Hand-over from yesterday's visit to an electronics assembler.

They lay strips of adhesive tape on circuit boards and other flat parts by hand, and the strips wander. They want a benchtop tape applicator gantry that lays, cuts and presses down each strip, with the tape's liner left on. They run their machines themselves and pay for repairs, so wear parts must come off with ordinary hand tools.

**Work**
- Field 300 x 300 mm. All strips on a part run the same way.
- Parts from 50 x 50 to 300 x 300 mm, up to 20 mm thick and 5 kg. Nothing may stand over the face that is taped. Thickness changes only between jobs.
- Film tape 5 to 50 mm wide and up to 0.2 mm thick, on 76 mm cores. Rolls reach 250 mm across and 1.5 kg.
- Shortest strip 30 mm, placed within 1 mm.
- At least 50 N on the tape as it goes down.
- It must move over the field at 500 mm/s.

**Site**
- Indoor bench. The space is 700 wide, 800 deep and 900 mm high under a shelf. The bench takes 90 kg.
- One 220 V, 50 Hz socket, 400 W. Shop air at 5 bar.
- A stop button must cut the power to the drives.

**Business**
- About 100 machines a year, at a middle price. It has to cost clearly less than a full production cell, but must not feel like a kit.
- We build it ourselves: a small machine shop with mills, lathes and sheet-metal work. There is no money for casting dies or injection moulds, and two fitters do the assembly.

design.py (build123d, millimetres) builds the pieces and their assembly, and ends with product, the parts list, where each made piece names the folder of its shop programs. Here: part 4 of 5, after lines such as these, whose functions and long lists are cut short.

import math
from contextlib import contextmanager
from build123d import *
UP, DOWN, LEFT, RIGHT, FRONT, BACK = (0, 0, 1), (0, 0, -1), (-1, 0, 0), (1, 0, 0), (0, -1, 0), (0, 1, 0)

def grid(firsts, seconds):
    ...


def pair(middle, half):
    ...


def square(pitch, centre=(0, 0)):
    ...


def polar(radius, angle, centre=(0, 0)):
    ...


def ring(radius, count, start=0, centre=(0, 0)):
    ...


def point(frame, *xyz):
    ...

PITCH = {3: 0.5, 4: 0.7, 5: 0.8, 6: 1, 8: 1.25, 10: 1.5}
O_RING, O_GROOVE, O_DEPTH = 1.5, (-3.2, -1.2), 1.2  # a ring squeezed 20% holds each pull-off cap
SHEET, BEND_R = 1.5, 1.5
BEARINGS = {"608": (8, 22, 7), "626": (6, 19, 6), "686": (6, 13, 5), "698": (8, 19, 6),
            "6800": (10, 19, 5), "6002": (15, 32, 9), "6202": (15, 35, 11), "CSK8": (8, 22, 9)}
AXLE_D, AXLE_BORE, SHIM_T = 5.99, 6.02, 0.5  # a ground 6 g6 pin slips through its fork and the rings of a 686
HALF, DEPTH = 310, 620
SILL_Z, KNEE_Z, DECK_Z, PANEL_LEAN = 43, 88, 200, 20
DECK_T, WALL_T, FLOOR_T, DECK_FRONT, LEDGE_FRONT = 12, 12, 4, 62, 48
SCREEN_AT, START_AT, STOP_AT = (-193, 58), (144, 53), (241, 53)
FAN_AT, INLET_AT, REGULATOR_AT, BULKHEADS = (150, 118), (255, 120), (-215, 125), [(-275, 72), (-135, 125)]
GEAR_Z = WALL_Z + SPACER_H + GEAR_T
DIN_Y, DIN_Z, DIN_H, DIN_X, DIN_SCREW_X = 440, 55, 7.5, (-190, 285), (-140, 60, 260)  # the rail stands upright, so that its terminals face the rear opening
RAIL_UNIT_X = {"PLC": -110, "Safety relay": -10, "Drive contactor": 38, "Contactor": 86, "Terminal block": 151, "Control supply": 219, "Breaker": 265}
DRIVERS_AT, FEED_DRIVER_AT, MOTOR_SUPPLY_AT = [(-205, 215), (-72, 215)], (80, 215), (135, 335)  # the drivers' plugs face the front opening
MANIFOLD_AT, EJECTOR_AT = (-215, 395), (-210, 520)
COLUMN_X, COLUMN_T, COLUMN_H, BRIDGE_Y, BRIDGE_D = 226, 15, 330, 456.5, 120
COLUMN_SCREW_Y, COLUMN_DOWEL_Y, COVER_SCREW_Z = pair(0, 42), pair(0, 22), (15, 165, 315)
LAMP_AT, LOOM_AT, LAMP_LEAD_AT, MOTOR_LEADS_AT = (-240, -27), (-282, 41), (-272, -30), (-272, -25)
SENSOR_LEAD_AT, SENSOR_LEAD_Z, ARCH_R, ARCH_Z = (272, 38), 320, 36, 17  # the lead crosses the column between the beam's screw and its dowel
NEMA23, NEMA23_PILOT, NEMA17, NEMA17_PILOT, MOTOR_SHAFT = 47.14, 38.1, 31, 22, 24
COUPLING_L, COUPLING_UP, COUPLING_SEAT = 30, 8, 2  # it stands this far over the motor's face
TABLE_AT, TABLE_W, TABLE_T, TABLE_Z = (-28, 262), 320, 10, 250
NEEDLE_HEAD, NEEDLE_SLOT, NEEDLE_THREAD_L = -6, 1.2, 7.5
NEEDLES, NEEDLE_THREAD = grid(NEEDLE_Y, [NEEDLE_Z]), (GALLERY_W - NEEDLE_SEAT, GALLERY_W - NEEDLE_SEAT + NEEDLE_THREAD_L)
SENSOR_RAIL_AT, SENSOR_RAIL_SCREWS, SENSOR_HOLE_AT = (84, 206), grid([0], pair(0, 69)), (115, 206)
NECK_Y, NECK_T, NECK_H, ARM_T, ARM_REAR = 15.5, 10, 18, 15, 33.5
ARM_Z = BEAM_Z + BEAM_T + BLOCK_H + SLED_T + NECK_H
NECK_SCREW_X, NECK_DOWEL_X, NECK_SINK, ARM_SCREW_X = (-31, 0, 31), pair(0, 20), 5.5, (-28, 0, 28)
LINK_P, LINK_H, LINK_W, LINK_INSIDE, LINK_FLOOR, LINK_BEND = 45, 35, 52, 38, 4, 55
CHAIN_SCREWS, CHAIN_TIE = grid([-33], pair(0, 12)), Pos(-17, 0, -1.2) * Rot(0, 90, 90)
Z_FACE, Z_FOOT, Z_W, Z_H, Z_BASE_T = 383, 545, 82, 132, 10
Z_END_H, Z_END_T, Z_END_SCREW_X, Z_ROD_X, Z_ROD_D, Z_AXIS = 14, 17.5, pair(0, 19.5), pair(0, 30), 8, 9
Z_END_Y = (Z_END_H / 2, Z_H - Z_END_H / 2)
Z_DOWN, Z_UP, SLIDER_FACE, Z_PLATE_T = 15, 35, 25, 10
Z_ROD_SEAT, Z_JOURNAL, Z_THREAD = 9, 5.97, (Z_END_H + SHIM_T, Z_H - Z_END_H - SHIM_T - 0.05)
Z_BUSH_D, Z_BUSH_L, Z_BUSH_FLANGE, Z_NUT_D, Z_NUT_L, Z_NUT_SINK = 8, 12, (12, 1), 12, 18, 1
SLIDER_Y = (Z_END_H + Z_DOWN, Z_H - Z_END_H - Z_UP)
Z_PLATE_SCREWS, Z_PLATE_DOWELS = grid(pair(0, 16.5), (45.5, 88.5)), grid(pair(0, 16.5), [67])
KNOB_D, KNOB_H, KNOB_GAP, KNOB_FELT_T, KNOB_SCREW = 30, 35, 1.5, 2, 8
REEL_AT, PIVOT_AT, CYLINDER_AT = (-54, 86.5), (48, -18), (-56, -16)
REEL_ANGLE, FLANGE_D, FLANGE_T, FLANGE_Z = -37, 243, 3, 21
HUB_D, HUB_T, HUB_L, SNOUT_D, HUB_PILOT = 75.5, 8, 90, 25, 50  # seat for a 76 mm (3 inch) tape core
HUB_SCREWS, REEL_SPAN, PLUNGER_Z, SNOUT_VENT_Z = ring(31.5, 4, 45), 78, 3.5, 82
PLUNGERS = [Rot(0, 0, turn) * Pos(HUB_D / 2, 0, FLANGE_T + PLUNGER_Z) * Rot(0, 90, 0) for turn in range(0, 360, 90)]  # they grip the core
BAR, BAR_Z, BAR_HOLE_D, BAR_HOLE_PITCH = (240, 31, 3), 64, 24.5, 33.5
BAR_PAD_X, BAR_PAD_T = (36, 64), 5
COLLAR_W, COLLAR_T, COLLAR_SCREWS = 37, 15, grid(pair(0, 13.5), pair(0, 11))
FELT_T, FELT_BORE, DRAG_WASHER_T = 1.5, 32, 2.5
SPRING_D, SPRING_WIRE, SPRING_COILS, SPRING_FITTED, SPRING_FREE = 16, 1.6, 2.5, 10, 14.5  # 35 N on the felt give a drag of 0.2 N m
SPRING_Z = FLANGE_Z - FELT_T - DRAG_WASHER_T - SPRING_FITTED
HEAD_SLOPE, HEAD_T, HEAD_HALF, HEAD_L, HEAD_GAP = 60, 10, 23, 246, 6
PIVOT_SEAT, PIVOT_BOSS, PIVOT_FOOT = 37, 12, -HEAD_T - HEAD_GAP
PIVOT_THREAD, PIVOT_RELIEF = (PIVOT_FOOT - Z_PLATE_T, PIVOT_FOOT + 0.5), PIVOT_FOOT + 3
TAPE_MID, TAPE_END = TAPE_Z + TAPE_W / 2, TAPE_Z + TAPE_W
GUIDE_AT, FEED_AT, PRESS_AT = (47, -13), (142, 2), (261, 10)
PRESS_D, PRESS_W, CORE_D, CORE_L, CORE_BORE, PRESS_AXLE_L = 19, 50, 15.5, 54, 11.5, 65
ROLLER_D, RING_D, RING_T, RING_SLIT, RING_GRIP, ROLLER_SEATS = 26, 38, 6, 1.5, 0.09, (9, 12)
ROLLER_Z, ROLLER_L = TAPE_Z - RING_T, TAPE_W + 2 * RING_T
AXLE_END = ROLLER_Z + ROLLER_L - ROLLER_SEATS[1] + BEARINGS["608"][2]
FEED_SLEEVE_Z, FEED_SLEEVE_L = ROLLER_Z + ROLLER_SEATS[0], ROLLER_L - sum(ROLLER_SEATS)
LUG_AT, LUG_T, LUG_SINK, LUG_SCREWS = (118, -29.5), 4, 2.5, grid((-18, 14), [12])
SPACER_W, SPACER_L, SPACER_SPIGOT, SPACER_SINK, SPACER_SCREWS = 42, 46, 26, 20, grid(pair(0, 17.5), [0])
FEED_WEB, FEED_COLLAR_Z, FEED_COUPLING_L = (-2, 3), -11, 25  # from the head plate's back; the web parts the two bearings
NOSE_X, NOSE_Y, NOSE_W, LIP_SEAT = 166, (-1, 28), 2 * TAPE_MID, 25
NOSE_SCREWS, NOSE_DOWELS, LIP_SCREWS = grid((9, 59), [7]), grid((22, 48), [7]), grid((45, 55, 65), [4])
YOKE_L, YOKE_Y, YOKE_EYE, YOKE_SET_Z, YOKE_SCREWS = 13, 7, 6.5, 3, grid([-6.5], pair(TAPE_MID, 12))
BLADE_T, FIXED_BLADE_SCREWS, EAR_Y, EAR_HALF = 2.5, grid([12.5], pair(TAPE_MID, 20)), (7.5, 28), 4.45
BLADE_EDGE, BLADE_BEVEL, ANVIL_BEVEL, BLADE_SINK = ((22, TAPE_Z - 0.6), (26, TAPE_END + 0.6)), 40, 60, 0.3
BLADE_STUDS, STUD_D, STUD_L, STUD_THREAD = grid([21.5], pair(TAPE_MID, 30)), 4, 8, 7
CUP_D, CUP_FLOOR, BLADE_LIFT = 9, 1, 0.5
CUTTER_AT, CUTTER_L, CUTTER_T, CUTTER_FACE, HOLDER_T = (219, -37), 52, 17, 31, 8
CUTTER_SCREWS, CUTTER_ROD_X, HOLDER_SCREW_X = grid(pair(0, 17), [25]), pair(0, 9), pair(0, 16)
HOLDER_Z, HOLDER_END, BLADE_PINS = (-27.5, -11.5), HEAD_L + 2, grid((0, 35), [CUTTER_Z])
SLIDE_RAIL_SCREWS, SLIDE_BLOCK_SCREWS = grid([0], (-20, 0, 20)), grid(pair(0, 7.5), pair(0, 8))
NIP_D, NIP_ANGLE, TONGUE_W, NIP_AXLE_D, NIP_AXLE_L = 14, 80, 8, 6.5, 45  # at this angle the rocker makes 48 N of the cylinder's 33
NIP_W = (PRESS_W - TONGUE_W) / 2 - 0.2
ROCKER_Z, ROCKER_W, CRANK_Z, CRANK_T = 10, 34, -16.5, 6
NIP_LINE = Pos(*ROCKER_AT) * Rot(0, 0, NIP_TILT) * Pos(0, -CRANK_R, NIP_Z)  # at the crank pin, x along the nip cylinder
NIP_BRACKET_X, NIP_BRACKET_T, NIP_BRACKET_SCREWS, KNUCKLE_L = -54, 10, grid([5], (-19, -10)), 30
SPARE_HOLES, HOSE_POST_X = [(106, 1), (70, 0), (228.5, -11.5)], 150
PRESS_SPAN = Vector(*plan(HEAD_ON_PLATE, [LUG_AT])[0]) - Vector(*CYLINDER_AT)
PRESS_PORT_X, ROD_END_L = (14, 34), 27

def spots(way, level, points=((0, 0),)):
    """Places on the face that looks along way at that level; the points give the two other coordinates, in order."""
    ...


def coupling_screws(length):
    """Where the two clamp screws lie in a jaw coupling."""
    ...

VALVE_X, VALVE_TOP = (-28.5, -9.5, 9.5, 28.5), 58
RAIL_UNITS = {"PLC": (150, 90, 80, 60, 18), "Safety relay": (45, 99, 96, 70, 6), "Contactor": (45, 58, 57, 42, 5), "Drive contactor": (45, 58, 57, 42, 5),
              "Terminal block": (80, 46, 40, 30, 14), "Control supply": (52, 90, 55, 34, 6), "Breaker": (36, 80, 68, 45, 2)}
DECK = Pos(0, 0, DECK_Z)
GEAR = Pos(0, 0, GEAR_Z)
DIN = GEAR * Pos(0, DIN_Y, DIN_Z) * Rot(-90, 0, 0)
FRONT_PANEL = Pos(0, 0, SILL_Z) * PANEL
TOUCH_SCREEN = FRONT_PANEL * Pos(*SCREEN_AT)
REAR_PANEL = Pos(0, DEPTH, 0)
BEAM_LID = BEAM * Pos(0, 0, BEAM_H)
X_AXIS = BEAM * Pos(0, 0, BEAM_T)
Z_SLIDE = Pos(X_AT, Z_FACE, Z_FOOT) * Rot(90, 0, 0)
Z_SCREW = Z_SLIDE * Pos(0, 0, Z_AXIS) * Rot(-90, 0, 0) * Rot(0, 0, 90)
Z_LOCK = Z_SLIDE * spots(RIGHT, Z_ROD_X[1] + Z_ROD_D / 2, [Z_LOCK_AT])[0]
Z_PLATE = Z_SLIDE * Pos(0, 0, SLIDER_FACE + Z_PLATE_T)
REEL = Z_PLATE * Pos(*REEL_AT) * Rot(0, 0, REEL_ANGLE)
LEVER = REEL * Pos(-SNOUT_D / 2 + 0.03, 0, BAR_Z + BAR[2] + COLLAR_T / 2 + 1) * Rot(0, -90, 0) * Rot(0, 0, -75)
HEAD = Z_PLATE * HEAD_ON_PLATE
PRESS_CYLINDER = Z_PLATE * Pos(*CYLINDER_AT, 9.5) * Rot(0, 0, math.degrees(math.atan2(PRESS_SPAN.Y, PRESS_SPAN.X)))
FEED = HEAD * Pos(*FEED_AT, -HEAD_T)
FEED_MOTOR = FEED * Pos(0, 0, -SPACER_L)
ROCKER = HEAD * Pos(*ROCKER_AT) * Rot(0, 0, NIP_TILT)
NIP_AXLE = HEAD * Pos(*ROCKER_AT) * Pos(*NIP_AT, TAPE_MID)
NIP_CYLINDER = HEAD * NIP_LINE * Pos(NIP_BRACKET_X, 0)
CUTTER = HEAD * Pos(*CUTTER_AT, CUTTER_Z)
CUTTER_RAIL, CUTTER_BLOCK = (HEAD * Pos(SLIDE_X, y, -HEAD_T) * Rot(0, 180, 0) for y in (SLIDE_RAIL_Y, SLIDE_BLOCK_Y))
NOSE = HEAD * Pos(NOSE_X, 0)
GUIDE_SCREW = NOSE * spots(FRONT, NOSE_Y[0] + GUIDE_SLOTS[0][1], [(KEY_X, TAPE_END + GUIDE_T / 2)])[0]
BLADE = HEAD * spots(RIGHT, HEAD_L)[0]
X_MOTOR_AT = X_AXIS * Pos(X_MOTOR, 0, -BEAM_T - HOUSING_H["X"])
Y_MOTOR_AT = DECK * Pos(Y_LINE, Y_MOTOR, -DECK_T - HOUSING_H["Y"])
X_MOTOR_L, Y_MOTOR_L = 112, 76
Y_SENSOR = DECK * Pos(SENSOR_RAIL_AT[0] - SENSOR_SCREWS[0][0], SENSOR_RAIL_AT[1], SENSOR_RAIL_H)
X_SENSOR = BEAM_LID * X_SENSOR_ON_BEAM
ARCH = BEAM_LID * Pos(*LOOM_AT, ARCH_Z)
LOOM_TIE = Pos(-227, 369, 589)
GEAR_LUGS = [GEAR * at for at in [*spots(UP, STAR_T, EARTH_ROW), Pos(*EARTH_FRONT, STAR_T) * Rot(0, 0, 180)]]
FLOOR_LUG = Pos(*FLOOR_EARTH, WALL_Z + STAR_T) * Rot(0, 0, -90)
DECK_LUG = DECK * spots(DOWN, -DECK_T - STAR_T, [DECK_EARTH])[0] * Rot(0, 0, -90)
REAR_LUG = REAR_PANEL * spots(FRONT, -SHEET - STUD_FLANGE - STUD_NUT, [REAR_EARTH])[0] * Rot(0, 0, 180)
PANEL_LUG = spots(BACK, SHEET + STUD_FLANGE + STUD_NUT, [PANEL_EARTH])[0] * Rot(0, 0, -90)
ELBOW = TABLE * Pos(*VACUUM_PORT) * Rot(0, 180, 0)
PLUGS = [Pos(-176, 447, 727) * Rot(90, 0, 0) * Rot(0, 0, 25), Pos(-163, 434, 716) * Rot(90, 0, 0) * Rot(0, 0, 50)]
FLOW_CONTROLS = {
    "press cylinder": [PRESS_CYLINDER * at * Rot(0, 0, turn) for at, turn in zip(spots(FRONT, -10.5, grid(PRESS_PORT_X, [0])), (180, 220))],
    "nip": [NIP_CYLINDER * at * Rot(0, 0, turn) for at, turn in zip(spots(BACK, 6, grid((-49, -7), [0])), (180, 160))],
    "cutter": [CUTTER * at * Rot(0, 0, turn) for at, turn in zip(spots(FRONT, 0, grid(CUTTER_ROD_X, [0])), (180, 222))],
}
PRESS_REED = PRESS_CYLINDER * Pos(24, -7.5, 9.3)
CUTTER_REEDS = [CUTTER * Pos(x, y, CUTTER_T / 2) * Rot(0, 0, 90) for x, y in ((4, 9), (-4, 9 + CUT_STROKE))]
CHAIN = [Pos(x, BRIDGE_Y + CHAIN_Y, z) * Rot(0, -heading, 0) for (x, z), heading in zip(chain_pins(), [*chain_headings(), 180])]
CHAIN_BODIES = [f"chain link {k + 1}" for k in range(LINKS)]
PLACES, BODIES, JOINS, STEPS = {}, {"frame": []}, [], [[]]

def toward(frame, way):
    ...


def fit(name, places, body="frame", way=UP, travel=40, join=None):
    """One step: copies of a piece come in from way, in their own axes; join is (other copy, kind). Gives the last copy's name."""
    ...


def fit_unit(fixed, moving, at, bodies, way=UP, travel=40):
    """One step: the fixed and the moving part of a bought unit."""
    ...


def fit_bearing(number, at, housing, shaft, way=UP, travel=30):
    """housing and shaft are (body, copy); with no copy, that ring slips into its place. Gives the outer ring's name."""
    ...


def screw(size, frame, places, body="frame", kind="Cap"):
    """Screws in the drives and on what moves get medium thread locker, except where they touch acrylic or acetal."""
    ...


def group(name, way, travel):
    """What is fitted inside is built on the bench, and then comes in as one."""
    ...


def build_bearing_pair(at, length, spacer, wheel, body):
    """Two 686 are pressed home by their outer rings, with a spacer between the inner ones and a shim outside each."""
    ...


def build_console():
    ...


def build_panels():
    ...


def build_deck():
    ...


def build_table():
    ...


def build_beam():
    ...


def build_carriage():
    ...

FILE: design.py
def build_z_slide():
    def on_rod(x, y):
        return Z_SLIDE * Pos(x, y, Z_AXIS) * Rot(-90, 0, 0)

    fit("Z base", Z_SLIDE, "carriage")
    screw("M5x16", Z_SLIDE, spots(UP, -5.5, grid(ARM_SCREW_X, [ARM_Z + ARM_T / 2 - Z_FOOT])), "carriage")
    with group("Z slide", FRONT, 40):
        lower = fit("Z end block", Z_SLIDE * Pos(0, Z_END_Y[0]), "carriage")
        fit("Screw bush", on_rod(0, Z_END_H), "carriage", join=(lower, "press"))
        fit("Z rod", [on_rod(x, Z_END_H - Z_ROD_SEAT) for x in Z_ROD_X], "carriage", join=(lower, "press"))
        fit("Shim ring", Z_SCREW * Pos(0, 0, Z_END_H), "carriage")
        with group("Z slider", UP, 140):
            slider = fit("Z slider", Z_SLIDE, "z slide")
            fit("Slide bush", [on_rod(x, SLIDER_Y[0] + 1) for x in Z_ROD_X], "z slide", DOWN, join=(slider, "press"))
            fit("Slide bush", [on_rod(x, SLIDER_Y[1] - 16) for x in Z_ROD_X], "z slide", UP, 50, join=(slider, "press"))
            fit("Pin 4x12", [Z_SLIDE * Pos(*at, SLIDER_FACE - 7) for at in Z_PLATE_DOWELS], "z slide", join=(slider, "press"))
            fit("Z nut", on_rod(0, SLIDER_Y[0] + Z_NUT_SINK), "z slide", DOWN, join=(slider, "press"))
            fit("Z screw", Z_SCREW, "z knob", travel=110)
        fit("Shim ring", Z_SCREW * Pos(0, 0, Z_H - Z_END_H - SHIM_T), "carriage")
        with group("upper Z block", UP, 40):
            upper = fit("Z end block", Z_SLIDE * Pos(0, Z_END_Y[1]) * Rot(0, 0, 180), "carriage", FRONT)
            fit("Screw bush", on_rod(0, Z_H - Z_END_H) * Rot(180, 0, 0), "carriage", join=(upper, "press"))
        JOINS.extend([f"Z rod-{k}", upper, "press"] for k in (1, 2))
        fit("Knob washer", Z_SCREW * Pos(0, 0, Z_H), "carriage")
        knob = Z_SCREW * Pos(0, 0, Z_H + KNOB_GAP)
        fit("Z knob", knob, "z knob")
        screw("M4x10", knob, spots(RIGHT, 12.5, [(0, KNOB_SCREW)]), "z knob", "Set")
    screw("M5x20", Z_SLIDE, spots(UP, Z_END_T - 5.5, grid(Z_END_SCREW_X, Z_END_Y)), "carriage")
    fit("Lock screw", Z_LOCK, "z lock", travel=25)
    with group("Z plate", FRONT, 30):
        fit("Z plate", Z_PLATE, "z slide")
        fit("Reel axle", REEL, "z slide")
        screw("M6x12", REEL, spots(DOWN, 6.5 - Z_PLATE_T), "z slide")
    screw("M5x12", Z_PLATE, spots(UP, -5, Z_PLATE_SCREWS), "z slide")


def build_cap(name, at, body, seat_copy, bore):
    with group(f"{body} cap", toward(at, UP), 15):
        cap = fit(name, at, body)
        o_ring = fit(f"O-ring {bore - 2 * O_RING:g}x{O_RING}", at * Pos(0, 0, sum(O_GROOVE) / 2), body, "opened")  # stretched over the spigot
    JOINS.extend([o_ring, other, "press"] for other in (cap, seat_copy))


def build_roller(at, body, shaft, driven):
    rear, ends = "CSK8" if driven else "608", [(ROLLER_Z, DOWN), (TAPE_END, UP)]
    with group(body, toward(at, UP), 70):
        roller = fit("Feed roller" if driven else "Tape roller", at * Pos(0, 0, ROLLER_Z), body)
        fit_bearing(rear, at * Pos(0, 0, FEED_SLEEVE_Z - BEARINGS[rear][2]), (body, roller), (shaft, None), DOWN)
        if driven:
            fit("Feed sleeve", at * Pos(0, 0, FEED_SLEEVE_Z), shaft, travel=60)
        fit_bearing("608", at * Pos(0, 0, AXLE_END - BEARINGS["608"][2]), (body, roller), (shaft, None))
        for z, way in ends if driven else ends[:1]:
            fit("Guide ring", ring_at := at * Pos(0, 0, z) * Rot(0, 0, 35), body, way)
            screw("M3x6", ring_at, spots(RIGHT, RING_D / 2, [(0, RING_T / 2)]), body, "Set")
        if not driven:
            fit("Width ring", at * Pos(0, 0, TAPE_END) * Rot(0, 0, 35), "width ring")
    screw("M5x8", at, spots(UP, AXLE_END), shaft, "Button")
    build_cap("Roller cap", at * Pos(0, 0, ROLLER_Z + ROLLER_L), body, roller, BEARINGS["608"][1])


def build_flow_controls(name, body):
    for at in FLOW_CONTROLS[name]:
        fit_unit("Flow needle", "Flow control", at, (body, body), travel=15)


def build_feed():
    coupling_at, roller = FEED * Pos(0, 0, FEED_COLLAR_Z - FEED_COUPLING_L), HEAD * Pos(*FEED_AT)
    clamps = spots(RIGHT, COUPLING_SEAT, coupling_screws(FEED_COUPLING_L))
    with group("feed drive", toward(FEED, DOWN), 80):
        spacer = fit("Motor spacer", FEED, "head")
        fit_bearing("698", FEED * Pos(0, 0, FEED_WEB[0] - BEARINGS["698"][2]), ("head", spacer), ("feed", None), DOWN, 50)
        fit("Spacer sleeve", FEED * Pos(0, 0, FEED_WEB[0]), "feed")
        fit_bearing("608", FEED * Pos(0, 0, FEED_WEB[1]), ("head", spacer), ("feed", None))
        with group("feed shaft", toward(FEED, DOWN), 125):
            shaft = fit("Feed shaft", FEED, "feed")
            coupling = fit("Feed coupling", coupling_at, "feed", DOWN, join=(shaft, "clamp"))
            screw("M3x8", coupling_at, clamps[1:], "feed")
        _, rotor = fit_unit("Feed motor stator", "Feed motor rotor", FEED_MOTOR, ("head", "feed"), DOWN)
        JOINS.append([coupling, rotor, "clamp"])
        screw("M3x30", FEED, spots(UP, -SPACER_SINK, square(NEMA17)), "head")
        fit("Cap screw M3x8", coupling_at * clamps[0], "feed")
    screw("M3x12", roller, spots(UP, -3.5, SPACER_SCREWS), "head")
    fit("Feed shim", roller, "feed", travel=70)
    build_roller(roller, "feed roller", "feed", driven=True)


def build_nip(plate):
    fit("Rocker bush", ROCKER * Pos(0, 0, -10.25), "head", join=(plate, "press"))
    with group("nip rocker", toward(ROCKER, BACK), 40):
        rocker = fit("Nip rocker", ROCKER * Pos(0, 0, ROCKER_Z), "nip rocker")
        fit("Nip axle", NIP_AXLE, "nip rocker", join=(rocker, "press"))
        for side in (NIP_AXLE, NIP_AXLE * Rot(180, 0, 0)):
            fit("Nip roller", side * Pos(0, 0, PRESS_W / 2 - NIP_W), "front nip roller" if side is NIP_AXLE else "nip roller")
            fit("Washer M3", side * Pos(0, 0, NIP_AXLE_L / 2), "nip rocker")
            screw("M3x6", side, spots(UP, NIP_AXLE_L / 2 + 0.5), "nip rocker", "Button")
    with group("nip crank", toward(ROCKER, DOWN), 60):
        fit("Rocker shaft", ROCKER, "nip rocker")
        fit("Nip crank", ROCKER * Pos(0, 0, CRANK_Z), "nip rocker", DOWN)
        screw("M3x4", ROCKER, spots(BACK, 7.5, [(0, CRANK_Z + CRANK_T / 2)]), "nip rocker", "Set")
    lock = spots(BACK, 8, [(0, ROCKER_Z + ROCKER_W / 2)])[0]
    screw("M5x12", ROCKER * lock, spots(UP, 7.5), "nip rocker", "Set")
    fit("Nut M5", ROCKER * lock, "nip rocker")
    with group("nip cylinder", toward(HEAD, DOWN), 30):
        fit("Nip bracket", NIP_CYLINDER, "head")
        fit_unit("Nip cylinder", "Nip piston", NIP_CYLINDER, ("head", "nip"), LEFT)
        knuckle_at = HEAD * NIP_LINE
        fit("Nut M4", knuckle_at * spots(LEFT, -KNUCKLE_L)[0], "nip", DOWN)
        knuckle = fit("Nip knuckle", knuckle_at, "nip", RIGHT)
        fit("Pin 4x16", knuckle_at * Pos(0, 0, -5), "nip", join=(knuckle, "press"))
        build_flow_controls("nip", "head")
    screw("M3x25", NIP_CYLINDER, spots(DOWN, -8, NIP_BRACKET_SCREWS), "head")


def build_nose(plate):
    fit("Pin 4x16", [NOSE * Pos(*at, -9.5) for at in NOSE_DOWELS], "head", join=(plate, "press"))
    with group("nose", toward(HEAD, UP), 20):
        fit("Nose", NOSE, "head")
        fit("Side guide", NOSE, "side guide", BACK)
        fit("Cap screw M3x14", GUIDE_SCREW, "guide screw")
        fit("Guide lip", NOSE, "head", BACK)
        screw("M3x8", NOSE, spots(BACK, NOSE_Y[1], LIP_SCREWS), "head", "Button")
        fit("Fixed blade", BLADE, "head")
        screw("M3x8", BLADE, spots(UP, BLADE_T - BLADE_SINK, FIXED_BLADE_SCREWS), "head", "Sunk")
    screw("M5x14", NOSE, spots(DOWN, 5.5 - HEAD_T, NOSE_SCREWS), "head")


def build_cutter():
    fit("Cutter rail", CUTTER_RAIL, "head")
    screw("M3x8", CUTTER_RAIL, spots(UP, 3, SLIDE_RAIL_SCREWS), "head")
    fit("Cutter block", CUTTER_BLOCK, "cutter", BACK, 45)
    with group("cutter", toward(HEAD, DOWN), 30):
        case, _ = fit_unit("Cutter cylinder", "Cutter piston", CUTTER, ("head", "cutter"))
        fit("Reed switch", CUTTER_REEDS, "head", join=(case, "clamp"))
        build_flow_controls("cutter", "head")
    screw("M3x20", CUTTER, spots(DOWN, 2.5 - CUTTER_T / 2, CUTTER_SCREWS), "head")
    with group("blade holder", toward(HEAD, DOWN), 30):
        holder = fit("Blade holder", HEAD, "cutter")
        fit("Pin 4x10", [HEAD * at for at in spots(RIGHT, HOLDER_END - 5, BLADE_PINS)], "cutter", join=(holder, "press"))
    screw("M3x10", CUTTER_BLOCK, spots(UP, -HEAD_T - HOLDER_Z[0], SLIDE_BLOCK_SCREWS), "cutter")
    # These two are tightened last, so that the rods find their own place and carry no side load.
    screw("M3x10", CUTTER, spots(BACK, CUTTER_FACE + HOLDER_T - 3 - CUTTER_AT[1], grid(HOLDER_SCREW_X, [0])), "cutter")
    fit("Moving blade", BLADE * Pos(0, 0, BLADE_T), "blade")
    for name, z, body in (("Blade cup", 2 * BLADE_T, "blade cups"), ("Blade spring", 2 * BLADE_T + CUP_FLOOR, "head"), ("Shoulder screw 4x8", BLADE_T, "head")):
        fit(name, [BLADE * at for at in spots(UP, z, BLADE_STUDS)], body)


def build_press_roller():
    end, roller = HEAD * Pos(HEAD_L, 0), HEAD * Pos(*PRESS_AT, TAPE_MID)
    with group("roller yoke", toward(HEAD, FRONT), 30):
        fit("Roller yoke", end, "head")
        with group("press roller", toward(HEAD, RIGHT), 25):
            core = fit("Press core", roller, "press roller")
            fit("Press tyre", roller * Pos(0, 0, -PRESS_W / 2), "press roller", travel=55, join=(core, "overmould"))  # cured on the core, not slid on
            build_bearing_pair(roller * Pos(0, 0, -CORE_L / 2), CORE_L, "Press sleeve", ("press roller", core), "head")
        fit(f"Axle pin 6x{PRESS_AXLE_L}", roller * Pos(0, 0, -PRESS_AXLE_L / 2), "head", travel=70)
        screw("M3x4", roller, spots(BACK, AXLE_D / 2 + 4, [(0, YOKE_SET_Z - TAPE_MID)]), "head", "Set")
    screw("M3x12", end, spots(FRONT, NOSE_Y[0] + 3.5, YOKE_SCREWS), "head")


def build_head():
    lug = HEAD * Pos(*LUG_AT, -LUG_SINK)
    with group("tape head", FRONT, 150):
        plate = fit("Head plate", HEAD, "head")
        housing = fit("Pivot housing", HEAD, "head", join=(plate, "glue"))  # retaining compound
        fit_bearing("6202", HEAD * Pos(0, 0, PIVOT_BOSS - BEARINGS["6202"][2]), ("head", housing), ("z slide", None))
        fit("Pivot shim", HEAD * Pos(0, 0, BEARINGS["6002"][2] - HEAD_T), "z slide", DOWN)
        fit_bearing("6002", HEAD * Pos(0, 0, -HEAD_T), ("head", housing), ("z slide", None), DOWN)
        fit("Press lug", lug, "head")
        screw("M4x8", HEAD * Pos(*LUG_AT), spots(DOWN, 4 - HEAD_T, LUG_SCREWS), "head")
        screw("M5x25", HEAD, spots(FRONT, -HEAD_HALF - 18, [(HOSE_POST_X, -HEAD_T / 2)]), "head", "Set")
        guide = HEAD * Pos(*GUIDE_AT)
        fit("Guide axle", guide, "head")
        screw("M5x12", guide, spots(DOWN, 5.5 - HEAD_T), "head")
        build_roller(guide, "guide roller", "head", driven=False)
        build_feed()
        build_nose(plate)
        build_cutter()
        build_press_roller()
        build_nip(plate)
        with group("press cylinder", toward(PRESS_CYLINDER, DOWN), 70):
            case, _ = fit_unit("Press cylinder", "Press piston", PRESS_CYLINDER, ("press cylinder", "press"))
            fit("Reed switch", PRESS_REED, "press cylinder", join=(case, "clamp"))
            eye = PRESS_CYLINDER * Pos(PRESS_SPAN.length, 0)
            fit("Thin nut M5", eye * spots(LEFT, -ROD_END_L)[0], "press", DOWN)
            fit("Rod end", eye, "press", RIGHT)
            build_flow_controls("press cylinder", "press cylinder")
        fit("Shoulder screw 5x8", lug * spots(DOWN, 0)[0], "head", travel=25)
        fit("Nut M4", lug * Pos(0, 0, LUG_T), "head")
    fit("Pivot spacer", HEAD * Pos(0, 0, -HEAD_T - HEAD_GAP), "z slide", BACK)
    fit("Pivot pin", HEAD * Rot(0, 0, 68), "z slide", travel=45)
    fit("Shoulder screw 6x12", Z_PLATE * Pos(*CYLINDER_AT), "z slide")


def build_reel():
    fit("Drag nut", REEL * Pos(0, 0, SPRING_Z - 6), "z slide", travel=105)
    fit("Drag spring", REEL * Pos(0, 0, SPRING_Z), "z slide", travel=105)
    plate = fit("Drag plate", REEL * Pos(0, 0, SPRING_Z + SPRING_FITTED), "drag", travel=105)
    fit("Drag washer", REEL * Pos(0, 0, FLANGE_Z - FELT_T), "drag", travel=105, join=(plate, "glue"))
    hub_at, axle = REEL * Pos(0, 0, FLANGE_Z), ("z slide", None)
    with group("reel", FRONT, 100):
        hub = fit("Reel hub", hub_at, "reel")
        fit_bearing("6800", hub_at, ("reel", hub), axle, DOWN)
        fit_bearing("6800", hub_at * Pos(0, 0, REEL_SPAN - BEARINGS["6800"][2]), ("reel", hub), axle)
        for at in PLUNGERS:
            fit("Ball plunger", hub_at * at, "reel")
        fit("Reel flange", hub_at, "reel", DOWN)
        screw("M4x10", hub_at, spots(DOWN, 0, HUB_SCREWS), "reel", "Button")
    fit("Washer M6", hub_at * Pos(0, 0, REEL_SPAN), "z slide")
    screw("M6x10", hub_at, spots(UP, REEL_SPAN + 1.6), "z slide", "Button")
    build_cap("Reel cap", hub_at * Pos(0, 0, HUB_L), "reel", hub, BEARINGS["6800"][1])
    with group("retainer", FRONT, 60):
        fit("Reel collar", REEL * Pos(0, 0, BAR_Z + BAR[2]), "retainer")
        fit("Clamp lever", LEVER, "clamp lever")
        bar = fit("Retaining bar", REEL * Pos(0, 0, BAR_Z), "retainer", DOWN)
        fit("Bar pad", [REEL * Pos(0, 0, BAR_Z - BAR_PAD_T) * Rot(0, 0, turn) for turn in (0, 180)], "retainer", DOWN, join=(bar, "glue"))
        screw("M3x8", REEL, spots(DOWN, BAR_Z, COLLAR_SCREWS), "retainer", "Button")


def build_machine():
    build_console()
    build_deck()
    build_table()
    build_beam()
    build_carriage()
    build_z_slide()
    build_head()
    build_reel()
    for at in PLUGS:
        fit("Lead plug", at, "carriage", travel=20)
    fit("Spiral wrap", ARCH, way="wound")
    fit("Cable tie", LOOM_TIE, "carriage", "tied")
    fit("Cable tie", CHAIN[0] * CHAIN_TIE, way="tied", join=("Chain fixed end-1", "tie"))
    fit("Cable tie", CHAIN[-1] * Rot(0, 180, 0) * CHAIN_TIE, "carriage", "tied", join=("Chain moving end-1", "tie"))
    for turn in (0, 180):
        cover = DECK * Pos(0, BRIDGE_Y) * Rot(0, 0, turn) * Pos(COLUMN_X, 0)
        fit("Column cover", cover, way=RIGHT, travel=90)
        for way in (FRONT, BACK):
            screw("M4x8", cover, spots(way, way[1] * (BRIDGE_D / 2 + SHEET), grid([COLUMN_T / 2], COVER_SCREW_Z)), kind="Button")
    build_panels()  # last, when every lead has been landed through the two openings


# ---------------------------------------------------------------- tubes and cables

TUBE, LEAD, FLEX = "#d9dcdc plastic", "#b9bcbc plastic", "black rubber"
LIVE, NEUTRAL, EARTH, PLUS, SAFETY = "brown plastic", "blue plastic", "green plastic", "red plastic", "yellow plastic"
LOOM_R = 4.7  # seven leads lie round an eighth
LANE_Z = DECK_Z - DECK_T - 3.5  # leads cross over the DIN rail close under the deck


def laid(radius, *corners):
    """Stations (body, point, heading) along straight runs on the frame, with the corners rounded."""
    corners = [Vector(c) for c in corners]
    ways = [(b - a).normalized() for a, b in zip(corners, corners[1:])]
    rooms = [(b - a).length / (1.05 if k in (0, len(ways) - 1) else 2.05) for k, (a, b) in enumerate(zip(corners, corners[1:]))]
    stations = [(corners[0], ways[0])]
    for k, (corner, a, b) in enumerate(zip(corners[1:], ways, ways[1:])):
        back = min(radius * math.tan(math.radians(a.get_angle(b)) / 2), *rooms[k : k + 2])
        stations += [(corner - a * back, a), (corner + b * back, b)]
    return [("frame", *station) for station in [*stations, (corners[-1], ways[-1])]]


def hung(first, body, points, last):
    """Stations from one to another, in a free curve through points that a body carries."""
    path = [first[1], *map(Vector, points), last[1]]
    ways = [((b - a).normalized() * (c - b).length + (c - b).normalized() * (b - a).length).normalized() for a, b, c in zip(path, path[1:], path[2:])]
    return [*[(body, at, way) for at, way in zip(path[1:], ways)], last]


def station(body, frame, at, way):
    return (body, point(frame, *at), Vector(toward(frame, way)))


def beside(stations, spot):
    """One lead of a bundle, at its spot in the bundle's section."""
    lead, across = [], Vector(RIGHT)
    for body, at, way in stations:
        across = (across - way * across.dot(way) if not lead else across - (way + lead[-1][2]) * (across.dot(way) / (1 + way.dot(lead[-1][2])))).normalized()
        lead.append((body, at + across * spot[0] + way.cross(across) * spot[1], way))
    return lead


def cable(d, finish, stations):
    return {"d": d, "finish": finish, "through": [[body, [round(v, 2) for v in at], [round(v, 4) for v in way]] for body, at, way in stations]}


def wire(d, finish, start, *via_and_end):
    *via, end = via_and_end
    return cable(d, finish, laid(5 * d, *start, *via, *end[::-1]))


def socket(frame, at, way, straight):
    """Where a lead ends, and its first corner."""
    return [point(frame, *at), point(frame, *(Vector(at) + Vector(way) * straight))]


def upright(x, y, z, level):
    return [(x, y, z), (x, y, level)]


def terminal(name, row, k, straight):
    """Terminal k of a unit on the DIN rail, in its UP or DOWN row."""
    wide, deep, _, shoulder, count = RAIL_UNITS[name]
    return socket(DIN, (RAIL_UNIT_X[name] + wide * ((k + 0.5) / count - 0.5), row[2] * (7 - deep / 2), DIN_H + shoulder - 4), UP, straight)


def link(d, finish, first, second, behind):
    """A wire between two terminals on the rail, which runs that far behind it."""
    ends = [terminal(*end, 0)[0] for end in (first, second)]
    return wire(d, finish, *[[at, (at.X, DIN_Y + behind, at.Z)] for at in ends])


def onward(d, finish, name, k, *way):
    """A wire from an upper terminal, over the rail and on to the front at the level of its next corner."""
    start = terminal(name, UP, k, 18)
    x, y, _ = start[1]
    _, _, level = way[0] if len(way) > 1 else way[0][1]
    return wire(d, finish, start, (x, y, LANE_Z), (x, DIN_Y, LANE_Z), (x, DIN_Y - 60, level), *way)


def strip(at, deep, x, level):
    """A terminal of the strip along a boxed unit's front."""
    return upright(at[0] + x, at[1] - deep / 2 - 5, GEAR_Z + 16, level)


def head_loom():
    """Six air tubes, the feed motor's cable and the reed switches' cable: up the left column, through the drag chain and down to the head."""
    x, y, z = ARCH.position
    loom = [("frame", Vector(x, y, level), Vector(UP)) for level in (DECK_Z - DECK_T, z)]
    loom += [("frame", Vector(x + ARCH_R, y, z + ARCH_R), Vector(RIGHT)), station("frame", CHAIN[0], (-100, 0, 0), RIGHT)]
    loom += [station(body, at, (LINK_P / 2, 0, 0), RIGHT) for body, at in zip([*CHAIN_BODIES, "carriage"], CHAIN)]
    chain_end = len(loom)
    loom += hung(loom[-1], "carriage", [(-158, 480, 754), (-182, 412, 739), (-212, 378, 700), (-226, 368, 650)], station("carriage", LOOM_TIE, (0, 0, 8), DOWN))
    loom.append(station("carriage", LOOM_TIE, (0, 0, -3), DOWN))
    *tube_spots, spare = ring(LOOM_R, 7)
    falls = {
        "press cylinder": [[(-216, 359, 566), (-191, 343, 556)], [(-211, 371, 558), (-186, 368, 529)]],
        "nip": [[(-205, 376, 545), (-138, 372, 505), (-85, 376, 507), (-55, 368, 506)], [(-207, 381, 540), (-140, 378, 495), (-92, 385, 474), (-64, 380, 466)]],
        "cutter": [[(-205, 368, 528), (-180, 364, 491), (-171, 358, 449), (-178, 353, 416)],
                   [(-210, 364, 526), (-185, 361, 490), (-176, 364, 449), (-184, 372, 410), (-196, 375, 382)]],
    }
    cables, free = [], iter(tube_spots)
    for valve_x, (name, points) in zip(VALVE_X, falls.items()):
        for port_y, fall, control in zip(pair(MANIFOLD_AT[1], 8), points, FLOW_CONTROLS[name]):
            run, level = beside(loom, next(free)), 150 + valve_x / 3 + (MANIFOLD_AT[1] - port_y) / 2
            rise = laid(20, *upright(MANIFOLD_AT[0] + valve_x, port_y, GEAR_Z + VALVE_TOP - 8, level), (run[0][1].X, run[0][1].Y, level), run[0][1])
            end = station(name if name == "press cylinder" else "head", control, (17, 0, 7), LEFT)
            cables.append(cable(4, TUBE, rise[:-1] + run + hung(run[-1], "z slide", fall, end)))
    # The two cables end in plugs under the chain's end, so that the head comes off.
    sources = ([*strip(FEED_DRIVER_AT, 70, -24, 104), (0, 262, 104), (-262, 300, 104), (-262, 450, 104)], [*terminal("PLC", DOWN, 4, 62), (-255, 566, 90)])
    loops = ([(-147, 482, 738), (-150, 462, 710), (-168, 452, 679), (-190, 448, 675), (-200, 447, 703)], [(-150, 486, 740), (-155, 472, 706), (-163, 465, 677), (-180, 449, 671), (-184, 436, 688)])
    for spot, source, loop, plug in zip(((0, 0), spare), sources, loops, PLUGS):
        run = beside(loom[:chain_end], spot)
        rise = laid(20, *source, (run[0][1].X, run[0][1].Y, source[-1][2]), run[0][1])
        cables.append(cable(4, "grey plastic", rise[:-1] + run + hung(run[-1], "carriage", loop, station("carriage", plug, (-12, 0, 0), RIGHT))))
    # From the plugs, a twin lead each: the feed motor's two phases and three reed switches.
    leads = [
        (PLUGS[0], 3, (0, 0), [(-224, 376, 512), (-200, 388, 452), (-180, 412, 430)], station("head", FEED_MOTOR, (4, -27, -34.5), BACK)),
        (PLUGS[0], -3, spare, [(-202, 376, 512), (-192, 388, 468), (-177, 412, 441)], station("head", FEED_MOTOR, (-4, -27, -34.5), BACK)),
        (PLUGS[1], 5, polar(7, 26), [(-205, 352, 572), (-180, 333, 556)], station("press cylinder", PRESS_REED, (0, 0, -1.4), RIGHT)),
        (PLUGS[1], 0, polar(7, 129), [(-222, 360, 526), (-210, 355, 490), (-220, 350, 452), (-235, 346, 405), (-224, 341, 368)], station("head", CUTTER_REEDS[0], (0, 0, -1.4), RIGHT)),
        (PLUGS[1], -5, polar(7, 231), [(-203, 357, 530), (-192, 355, 488), (-204, 352, 453), (-228, 344, 410), (-217, 340, 375)], station("head", CUTTER_REEDS[1], (0, 0, -1.4), RIGHT)),
    ]
    for plug, pole, spot, fall, end in leads:
        start, run = station("carriage", plug, (12, pole, 0), RIGHT), beside(loom, spot)[chain_end + 2 :]
        turn = [point(plug, 22, pole, 12), point(plug, 6, pole + 4, 27)]
        lead_in = (end[0], end[1] - end[2] * (34 if end[0] == "press cylinder" else 14), end[2])
        twin = [start, *hung(start, "carriage", turn, run[0]), *run[1:], *hung(run[-1], "z slide", fall, lead_in), end]
        cables += [cable(1.4, LEAD, beside(twin, (core, 0))) for core in pair(0, 0.7)]
    return cables


def air_lines():
    (supply_x, supply_z), (vacuum_x, vacuum_z) = BULKHEADS
    ejector = [upright(EJECTOR_AT[0], y, GEAR_Z + 32, level) for y, level in zip(pair(EJECTOR_AT[1], 10), (140, vacuum_z))]
    trunk = laid(30, (vacuum_x, DEPTH + 8, vacuum_z), (vacuum_x, DEPTH + 42, vacuum_z), (vacuum_x + 5, DEPTH + 42, DECK_Z - 5))
    bow = [(-127, 645, 234), (-165, 600, 241), (-250, 603, 212), (-271, 562, 204), (-239, 535, 204), (-205, 515, 204), (-195, 400, 204)]  # slack for the table's travel
    return [
        wire(6, NEUTRAL, socket(REAR_PANEL, (REGULATOR_AT[0] - 26, 25, REGULATOR_AT[1]), LEFT, 40), socket(REAR_PANEL, (supply_x, 8, supply_z), BACK, 36)),
        wire(6, NEUTRAL, socket(REAR_PANEL, (supply_x, -10, supply_z), FRONT, 90), socket(GEAR * Pos(*MANIFOLD_AT), (0, 35, 10), BACK, 28)),
        wire(4, TUBE, upright(MANIFOLD_AT[0] + VALVE_X[3], MANIFOLD_AT[1] - 8, GEAR_Z + VALVE_TOP - 8, 142), ejector[0]),
        wire(6, FLEX, ejector[1], socket(REAR_PANEL, (vacuum_x, -10, vacuum_z), FRONT, 30)),
        cable(6, FLEX, trunk + hung(trunk[-1], "frame", bow, station("table", ELBOW, (0, 16, 16), FRONT))),
    ]

def earth_wiring(inlet):
    floor, rear, deck, supply, mains, front = (socket(lug, (0, 16, 2.5), BACK, 20) for lug in GEAR_LUGS)
    at_deck, at_rear, at_floor, at_front = (socket(lug, (0, 16, 2.5), BACK, 20) for lug in (DECK_LUG, REAR_LUG, FLOOR_LUG, PANEL_LUG))
    return [
        wire(3, EARTH, inlet, (270, 574, 76), mains),
        wire(3, EARTH, supply, (250, 580, 66), (291, 580, 80), (291, 300, 104), strip(MOTOR_SUPPLY_AT, 115, 98, 98)),
        wire(3, EARTH, floor, at_floor),
        wire(3, EARTH, rear, (110, 584, 70), at_rear),
        wire(3, EARTH, deck, (195, 588, 110), at_deck),
        wire(3, EARTH, front, at_front),
    ]


def power_wiring():
    inlet = [socket(REAR_PANEL, (INLET_AT[0] + x, -36, INLET_AT[1] + z), FRONT, 20) for x, z in ((-7, 15), (7, 15), (7, -12))]
    cables = earth_wiring(inlet[2])
    for k, colour in enumerate((LIVE, NEUTRAL)):
        cables += [
            wire(3, colour, inlet[k], terminal("Breaker", UP, k, 30)),
            link(3, colour, ("Breaker", DOWN, k), ("Control supply", DOWN, 4 - k), 62 + 6 * k),
            link(3, colour, ("Breaker", DOWN, k), ("Contactor", DOWN, 4 - k), 66 + 6 * k),
            onward(3, colour, "Contactor", 4 - k, strip(MOTOR_SUPPLY_AT, 115, 86 - 12 * k, 104 + 6 * k)),
            link(3, (PLUS, FLEX)[k], ("Control supply", UP, k), ("Terminal block", UP, 12 - k), 72 + 6 * k),
            wire(2, (PLUS, FLEX)[k], terminal("Control supply", UP, 2 + k, 22), socket(REAR_PANEL, (FAN_AT[0] + 35 + 3 * k, -SHEET - 25, FAN_AT[1] + 24), FRONT, 14)),
        ]
    drivers = zip([*DRIVERS_AT, FEED_DRIVER_AT], (116, 126, 118))
    return cables + [
        onward(5, PLUS, "Drive contactor", 4, strip(MOTOR_SUPPLY_AT, 115, -80, 138)),
        link(5, PLUS, ("Drive contactor", DOWN, 4), ("Terminal block", UP, 4), 72),
        *[onward(5, PLUS, "Terminal block", 1 + k, strip(at, 70, 40, level)) for k, (at, level) in enumerate(drivers)],
        link(4, PLUS, ("Terminal block", DOWN, 11), ("PLC", DOWN, 13), 116),
        link(4, PLUS, ("Terminal block", DOWN, 10), ("Safety relay", DOWN, 1), 110),
        onward(4, PLUS, "Terminal block", 9, (-34, 196, 140), socket(TOUCH_SCREEN, (25, -15, -32), DOWN, 25)),
    ]


def stop_circuit():
    """The relay drops a contactor on each side of the 48 V supply and takes the drivers' enable away; it resets only when both have opened."""
    x_driver, y_driver = DRIVERS_AT
    return [
        onward(4, SAFETY, "Safety relay", 5, (160, 160, 150), socket(FRONT_PANEL * Pos(*STOP_AT), (0, 0, -48), DOWN, 25)),
        # coils
        link(3, SAFETY, ("Safety relay", UP, 4), ("Drive contactor", UP, 1), 112),
        link(3, SAFETY, ("Safety relay", UP, 3), ("Contactor", UP, 1), 118),
        link(3, FLEX, ("Contactor", DOWN, 1), ("Terminal block", DOWN, 8), 74),
        link(3, FLEX, ("Drive contactor", DOWN, 1), ("Terminal block", DOWN, 9), 104),
        # feedback loop through the mirror contacts
        link(3, SAFETY, ("Safety relay", DOWN, 4), ("Drive contactor", DOWN, 0), 130),
        link(3, SAFETY, ("Drive contactor", UP, 0), ("Contactor", UP, 0), 118),
        link(3, SAFETY, ("Contactor", DOWN, 0), ("Safety relay", DOWN, 3), 106),
        # enable, from driver to driver
        onward(3, SAFETY, "Safety relay", 2, strip(y_driver, 70, 22, 124)),
        wire(3, SAFETY, strip(y_driver, 70, 16, 98), (-162, 166, 122), strip(x_driver, 70, 22, 104)),
        wire(3, SAFETY, strip(y_driver, 70, 28, 98), (-28, 157, 112), strip(FEED_DRIVER_AT, 70, 22, 96)),
        # the supply of the valves' outputs, and the relay's state
        link(3, SAFETY, ("Safety relay", UP, 1), ("PLC", UP, 16), 92),
        link(3, LEAD, ("Safety relay", DOWN, 0), ("PLC", DOWN, 15), 92),
    ]


def signal_wiring():
    x, y, _ = point(DECK * Pos(0, BRIDGE_Y), *MOTOR_LEADS_AT)
    sensor_x, sensor_y, sensor_z = point(DECK * Pos(0, BRIDGE_Y), *SENSOR_LEAD_AT, SENSOR_LEAD_Z)
    x_driver, y_driver = DRIVERS_AT
    pulses = zip((6, 10, 12), [*DRIVERS_AT, FEED_DRIVER_AT], (112, 110, 110))
    behind = BRIDGE_Y + BRIDGE_D / 2 + 9
    sag = [(X_SENSOR.position.X, behind, 604), (-170, behind, 545), (-31, behind, 505), (65, behind, 499), (157, behind, 512), (200, sensor_y, sensor_z)]
    return [
        # motors and encoders
        wire(6, FLEX, socket(X_MOTOR_AT, (-32.5, 0, 10 - X_MOTOR_L), LEFT, 32), (x - 5, y + 2, 250), (x - 5, y + 2, 118), strip(x_driver, 70, -40, 124)),
        wire(5, LEAD, socket(X_MOTOR_AT, (-32.5, 0, -11 - X_MOTOR_L), LEFT, 24), (x + 4, y + 4, 240), (x + 4, y + 4, 146), strip(x_driver, 70, -20, 122)),
        wire(6, FLEX, socket(Y_MOTOR_AT, (-32.5, 0, 10 - Y_MOTOR_L), LEFT, 22), strip(y_driver, 70, -20, 116)),
        wire(5, LEAD, socket(Y_MOTOR_AT, (-32.5, 0, -11 - Y_MOTOR_L), LEFT, 20), strip(y_driver, 70, -40, 110)),
        *[onward(4, LEAD, "PLC", k, strip(at, 70, 0, level)) for k, at, level in pulses],
        # valves, vacuum switch, lamp, screen and start button
        *[onward(3, FLEX, "PLC", k, upright(MANIFOLD_AT[0] + at, MANIFOLD_AT[1] - 50, GEAR_Z + 50, 132)) for k, at in enumerate(VALVE_X)],
        wire(3, FLEX, socket(GEAR * Pos(*EJECTOR_AT), (14, 19, 18), BACK, 14), terminal("PLC", DOWN, 3, 40)),
        wire(4, LEAD, socket(BEAM_LID * Pos(*LAMP_AT), (0, 0, 60), DOWN, 74), point(X_AXIS, *LAMP_LEAD_AT, 11), (x, y - 5, 138), (-248, 456, 116), (-210, 550, 120), terminal("PLC", DOWN, 5, 30)),
        onward(4, LEAD, "PLC", 5, (-196, 150, 152), socket(TOUCH_SCREEN, (-25, -14, -32), DOWN, 25)),
        onward(4, LEAD, "PLC", 13, (18, 254, 150), socket(FRONT_PANEL * Pos(*START_AT), (0, 0, -48), DOWN, 25)),
        # home sensors
        onward(3, FLEX, "PLC", 14, (*SENSOR_HOLE_AT, 164), socket(Y_SENSOR, (19.5, 0, 10), RIGHT, 27)),
        wire(3, FLEX, [point(X_SENSOR, 19.5, 0, 9)], *sag, (sensor_x, sensor_y, sensor_z), (sensor_x, sensor_y, 168), (196, 518, 172), (-32, 540, 180), terminal("PLC", UP, 15, 18)),
    ]


# ---------------------------------------------------------------- parts list

ALU, STEEL, STAINLESS = "aluminium 6061-T6", "steel DC01", "stainless steel 303"
WHITE, SATIN, BLACK = "#e3e7e9 paint", "aluminium", "black plastic"


def thread(male, d, pitch, start, end):
    return {"male": male, "d": d, "pitch": pitch, "from": list(start), "to": list(end)}


def holes(m, places, depth):
    return [thread(False, m, PITCH[m], at.position, point(at, 0, 0, -depth)) for at in places]


def made(material, finish, *names, **more):
    return {name: {"folder": name.lower().replace(" ", "_"), "material": material, "finish": finish, **more} for name in names}


def bought(what, finish, material=None, grams=None, **more):
    return {"bought": what, "finish": finish, **({"material": material} if material else {}), **({"grams": grams} if grams else {}), **more}


def made_pieces():
    return {
        **made(ALU, WHITE, "Floor"),  # steel would add 7.7 kg
        **made("mild steel S235", "zinc steel", "Rail bracket"),
        **made(STEEL, WHITE, "Front panel", "Panel cheek", "Rear panel", "Column cover", "Beam front cover", "Beam rear cover", "Chain tray", "Y skirt", "Floor hatch"),
        **made("structural steel S355", WHITE, "Y cover", "Chain mast"),
        **made("aluminium 5052-H32", SATIN, "Gear plate"),
        **made("aluminium 7075-T6", SATIN, "Retaining bar"),
        **made(ALU, WHITE, "Side wall", "Beam end", "Tray post", "Y front block", "Y rear block"),
        **made(ALU, "#989a95 anodised aluminium", "Deck", "Table top", "Left column", "Right column"),
        **made(ALU, SATIN, "Deck rib", "Left gusset", "Right gusset", "Beam", "Tray pillar", "Coupling housing", "Idler fork", "Belt anchor", "X carriage", "Y saddle",
               "Table carrier", "Sensor rail", "Carriage arm", "Z base", "Z end block", "Reel hub", "Reel cap", "Reel collar",
               "Head plate", "Pivot housing", "Tape roller", "Motor spacer", "Nose", "Guide lip", "Roller yoke", "Blade holder", "Nip bracket", "Nip crank", "Nip rocker",
               "Press core", "Z slider", "Y motor stool", "Pulley bridge", "Feed roller", "Side guide"),
        **made("phosphor bronze", "bronze", "Z nut", threads=holes(8, spots(UP, Z_NUT_L), Z_NUT_L)),
        **made("phosphor bronze", "bronze", "Blade cup"),
        **made(ALU, SATIN, "Vacuum tray", threads=holes(5, spots(LEFT, -TABLE_W / 2 - NEEDLE_THREAD[1], NEEDLES), NEEDLE_THREAD_L)),
        **made("brass C360", "brass", "Zone valve", threads=[thread(True, 5, PITCH[5], *[(0, 0, z) for z in NEEDLE_THREAD])]),
        **made(ALU, SATIN, "Z plate", threads=holes(10, spots(UP, 0, [PIVOT_AT]), Z_PLATE_T)),
        **made(ALU, "black anodised aluminium", "Z knob"),
        **made("alloy steel 42CrMo4", "blackened steel", "Pulley shaft", "Y pulley shaft", "Reel axle", "Guide axle", "Feed shaft"),  # from quenched and tempered bar
        **made(STAINLESS, "stainless steel", "Pivot spacer", "Rocker shaft", "Nip axle", "Feed sleeve", "Press sleeve"),
        **made(STAINLESS, "stainless steel", "Z screw", threads=[thread(True, 8, PITCH[8], *[(0, 0, z) for z in Z_THREAD])]),
        **made(STAINLESS, "stainless steel", "Pivot pin", threads=[thread(True, 10, PITCH[10], *[(0, 0, z) for z in PIVOT_THREAD])]),
        **made("stainless steel 304", "stainless steel", "Locating strip", "X flag", "Y flag", "Press lug", "Drag plate", "Drag spring"),
        **made("spring steel", "steel", "Blade spring"),
        **made("steel C45", "blackened steel", "Nip knuckle", "Carriage neck"),
        **made("tool steel O1", "blackened steel", "Fixed blade", "Moving blade"),
        **made("acetal (POM)", BLACK, "Guide ring", "Width ring", "Roller cap"),
        **made("PTFE", "white plastic", "Nip roller"),
        **made("acrylic", "clear #1f6fd0 plastic", "Reel flange"),
        **made("rubber NBR", "#1b2050 rubber", "Press tyre"),
        **made("rubber EPDM", "white rubber", "Bar pad"),
        **made("foam", "white rubber", "Table gasket", "Post gasket"),  # closed-cell EPDM
        **made("felt", "grey felt", "Drag washer", "Knob washer"),
    }


def standard_pieces():
    standards = {"Cap screw": "ISO4762", "Button screw": "ISO7380", "Sunk screw": "ISO10642", "Set screw": "ISO4026", "Pin": "ISO2338", "Nut": "ISO4032",
                 "Thin nut": "ISO4035", "Washer": "ISO7089", "Inner ring": "BEARING", "Outer ring": "BEARING"}
    dark = ("Button screw", "Set screw", "Outer ring")
    names = [name.rpartition(" ") for name in PLACES]
    return {f"{kind} {size}": bought(f"{standards[kind]} {size}", "blackened steel" if kind in dark else "zinc steel") for kind, _, size in names if kind in standards}
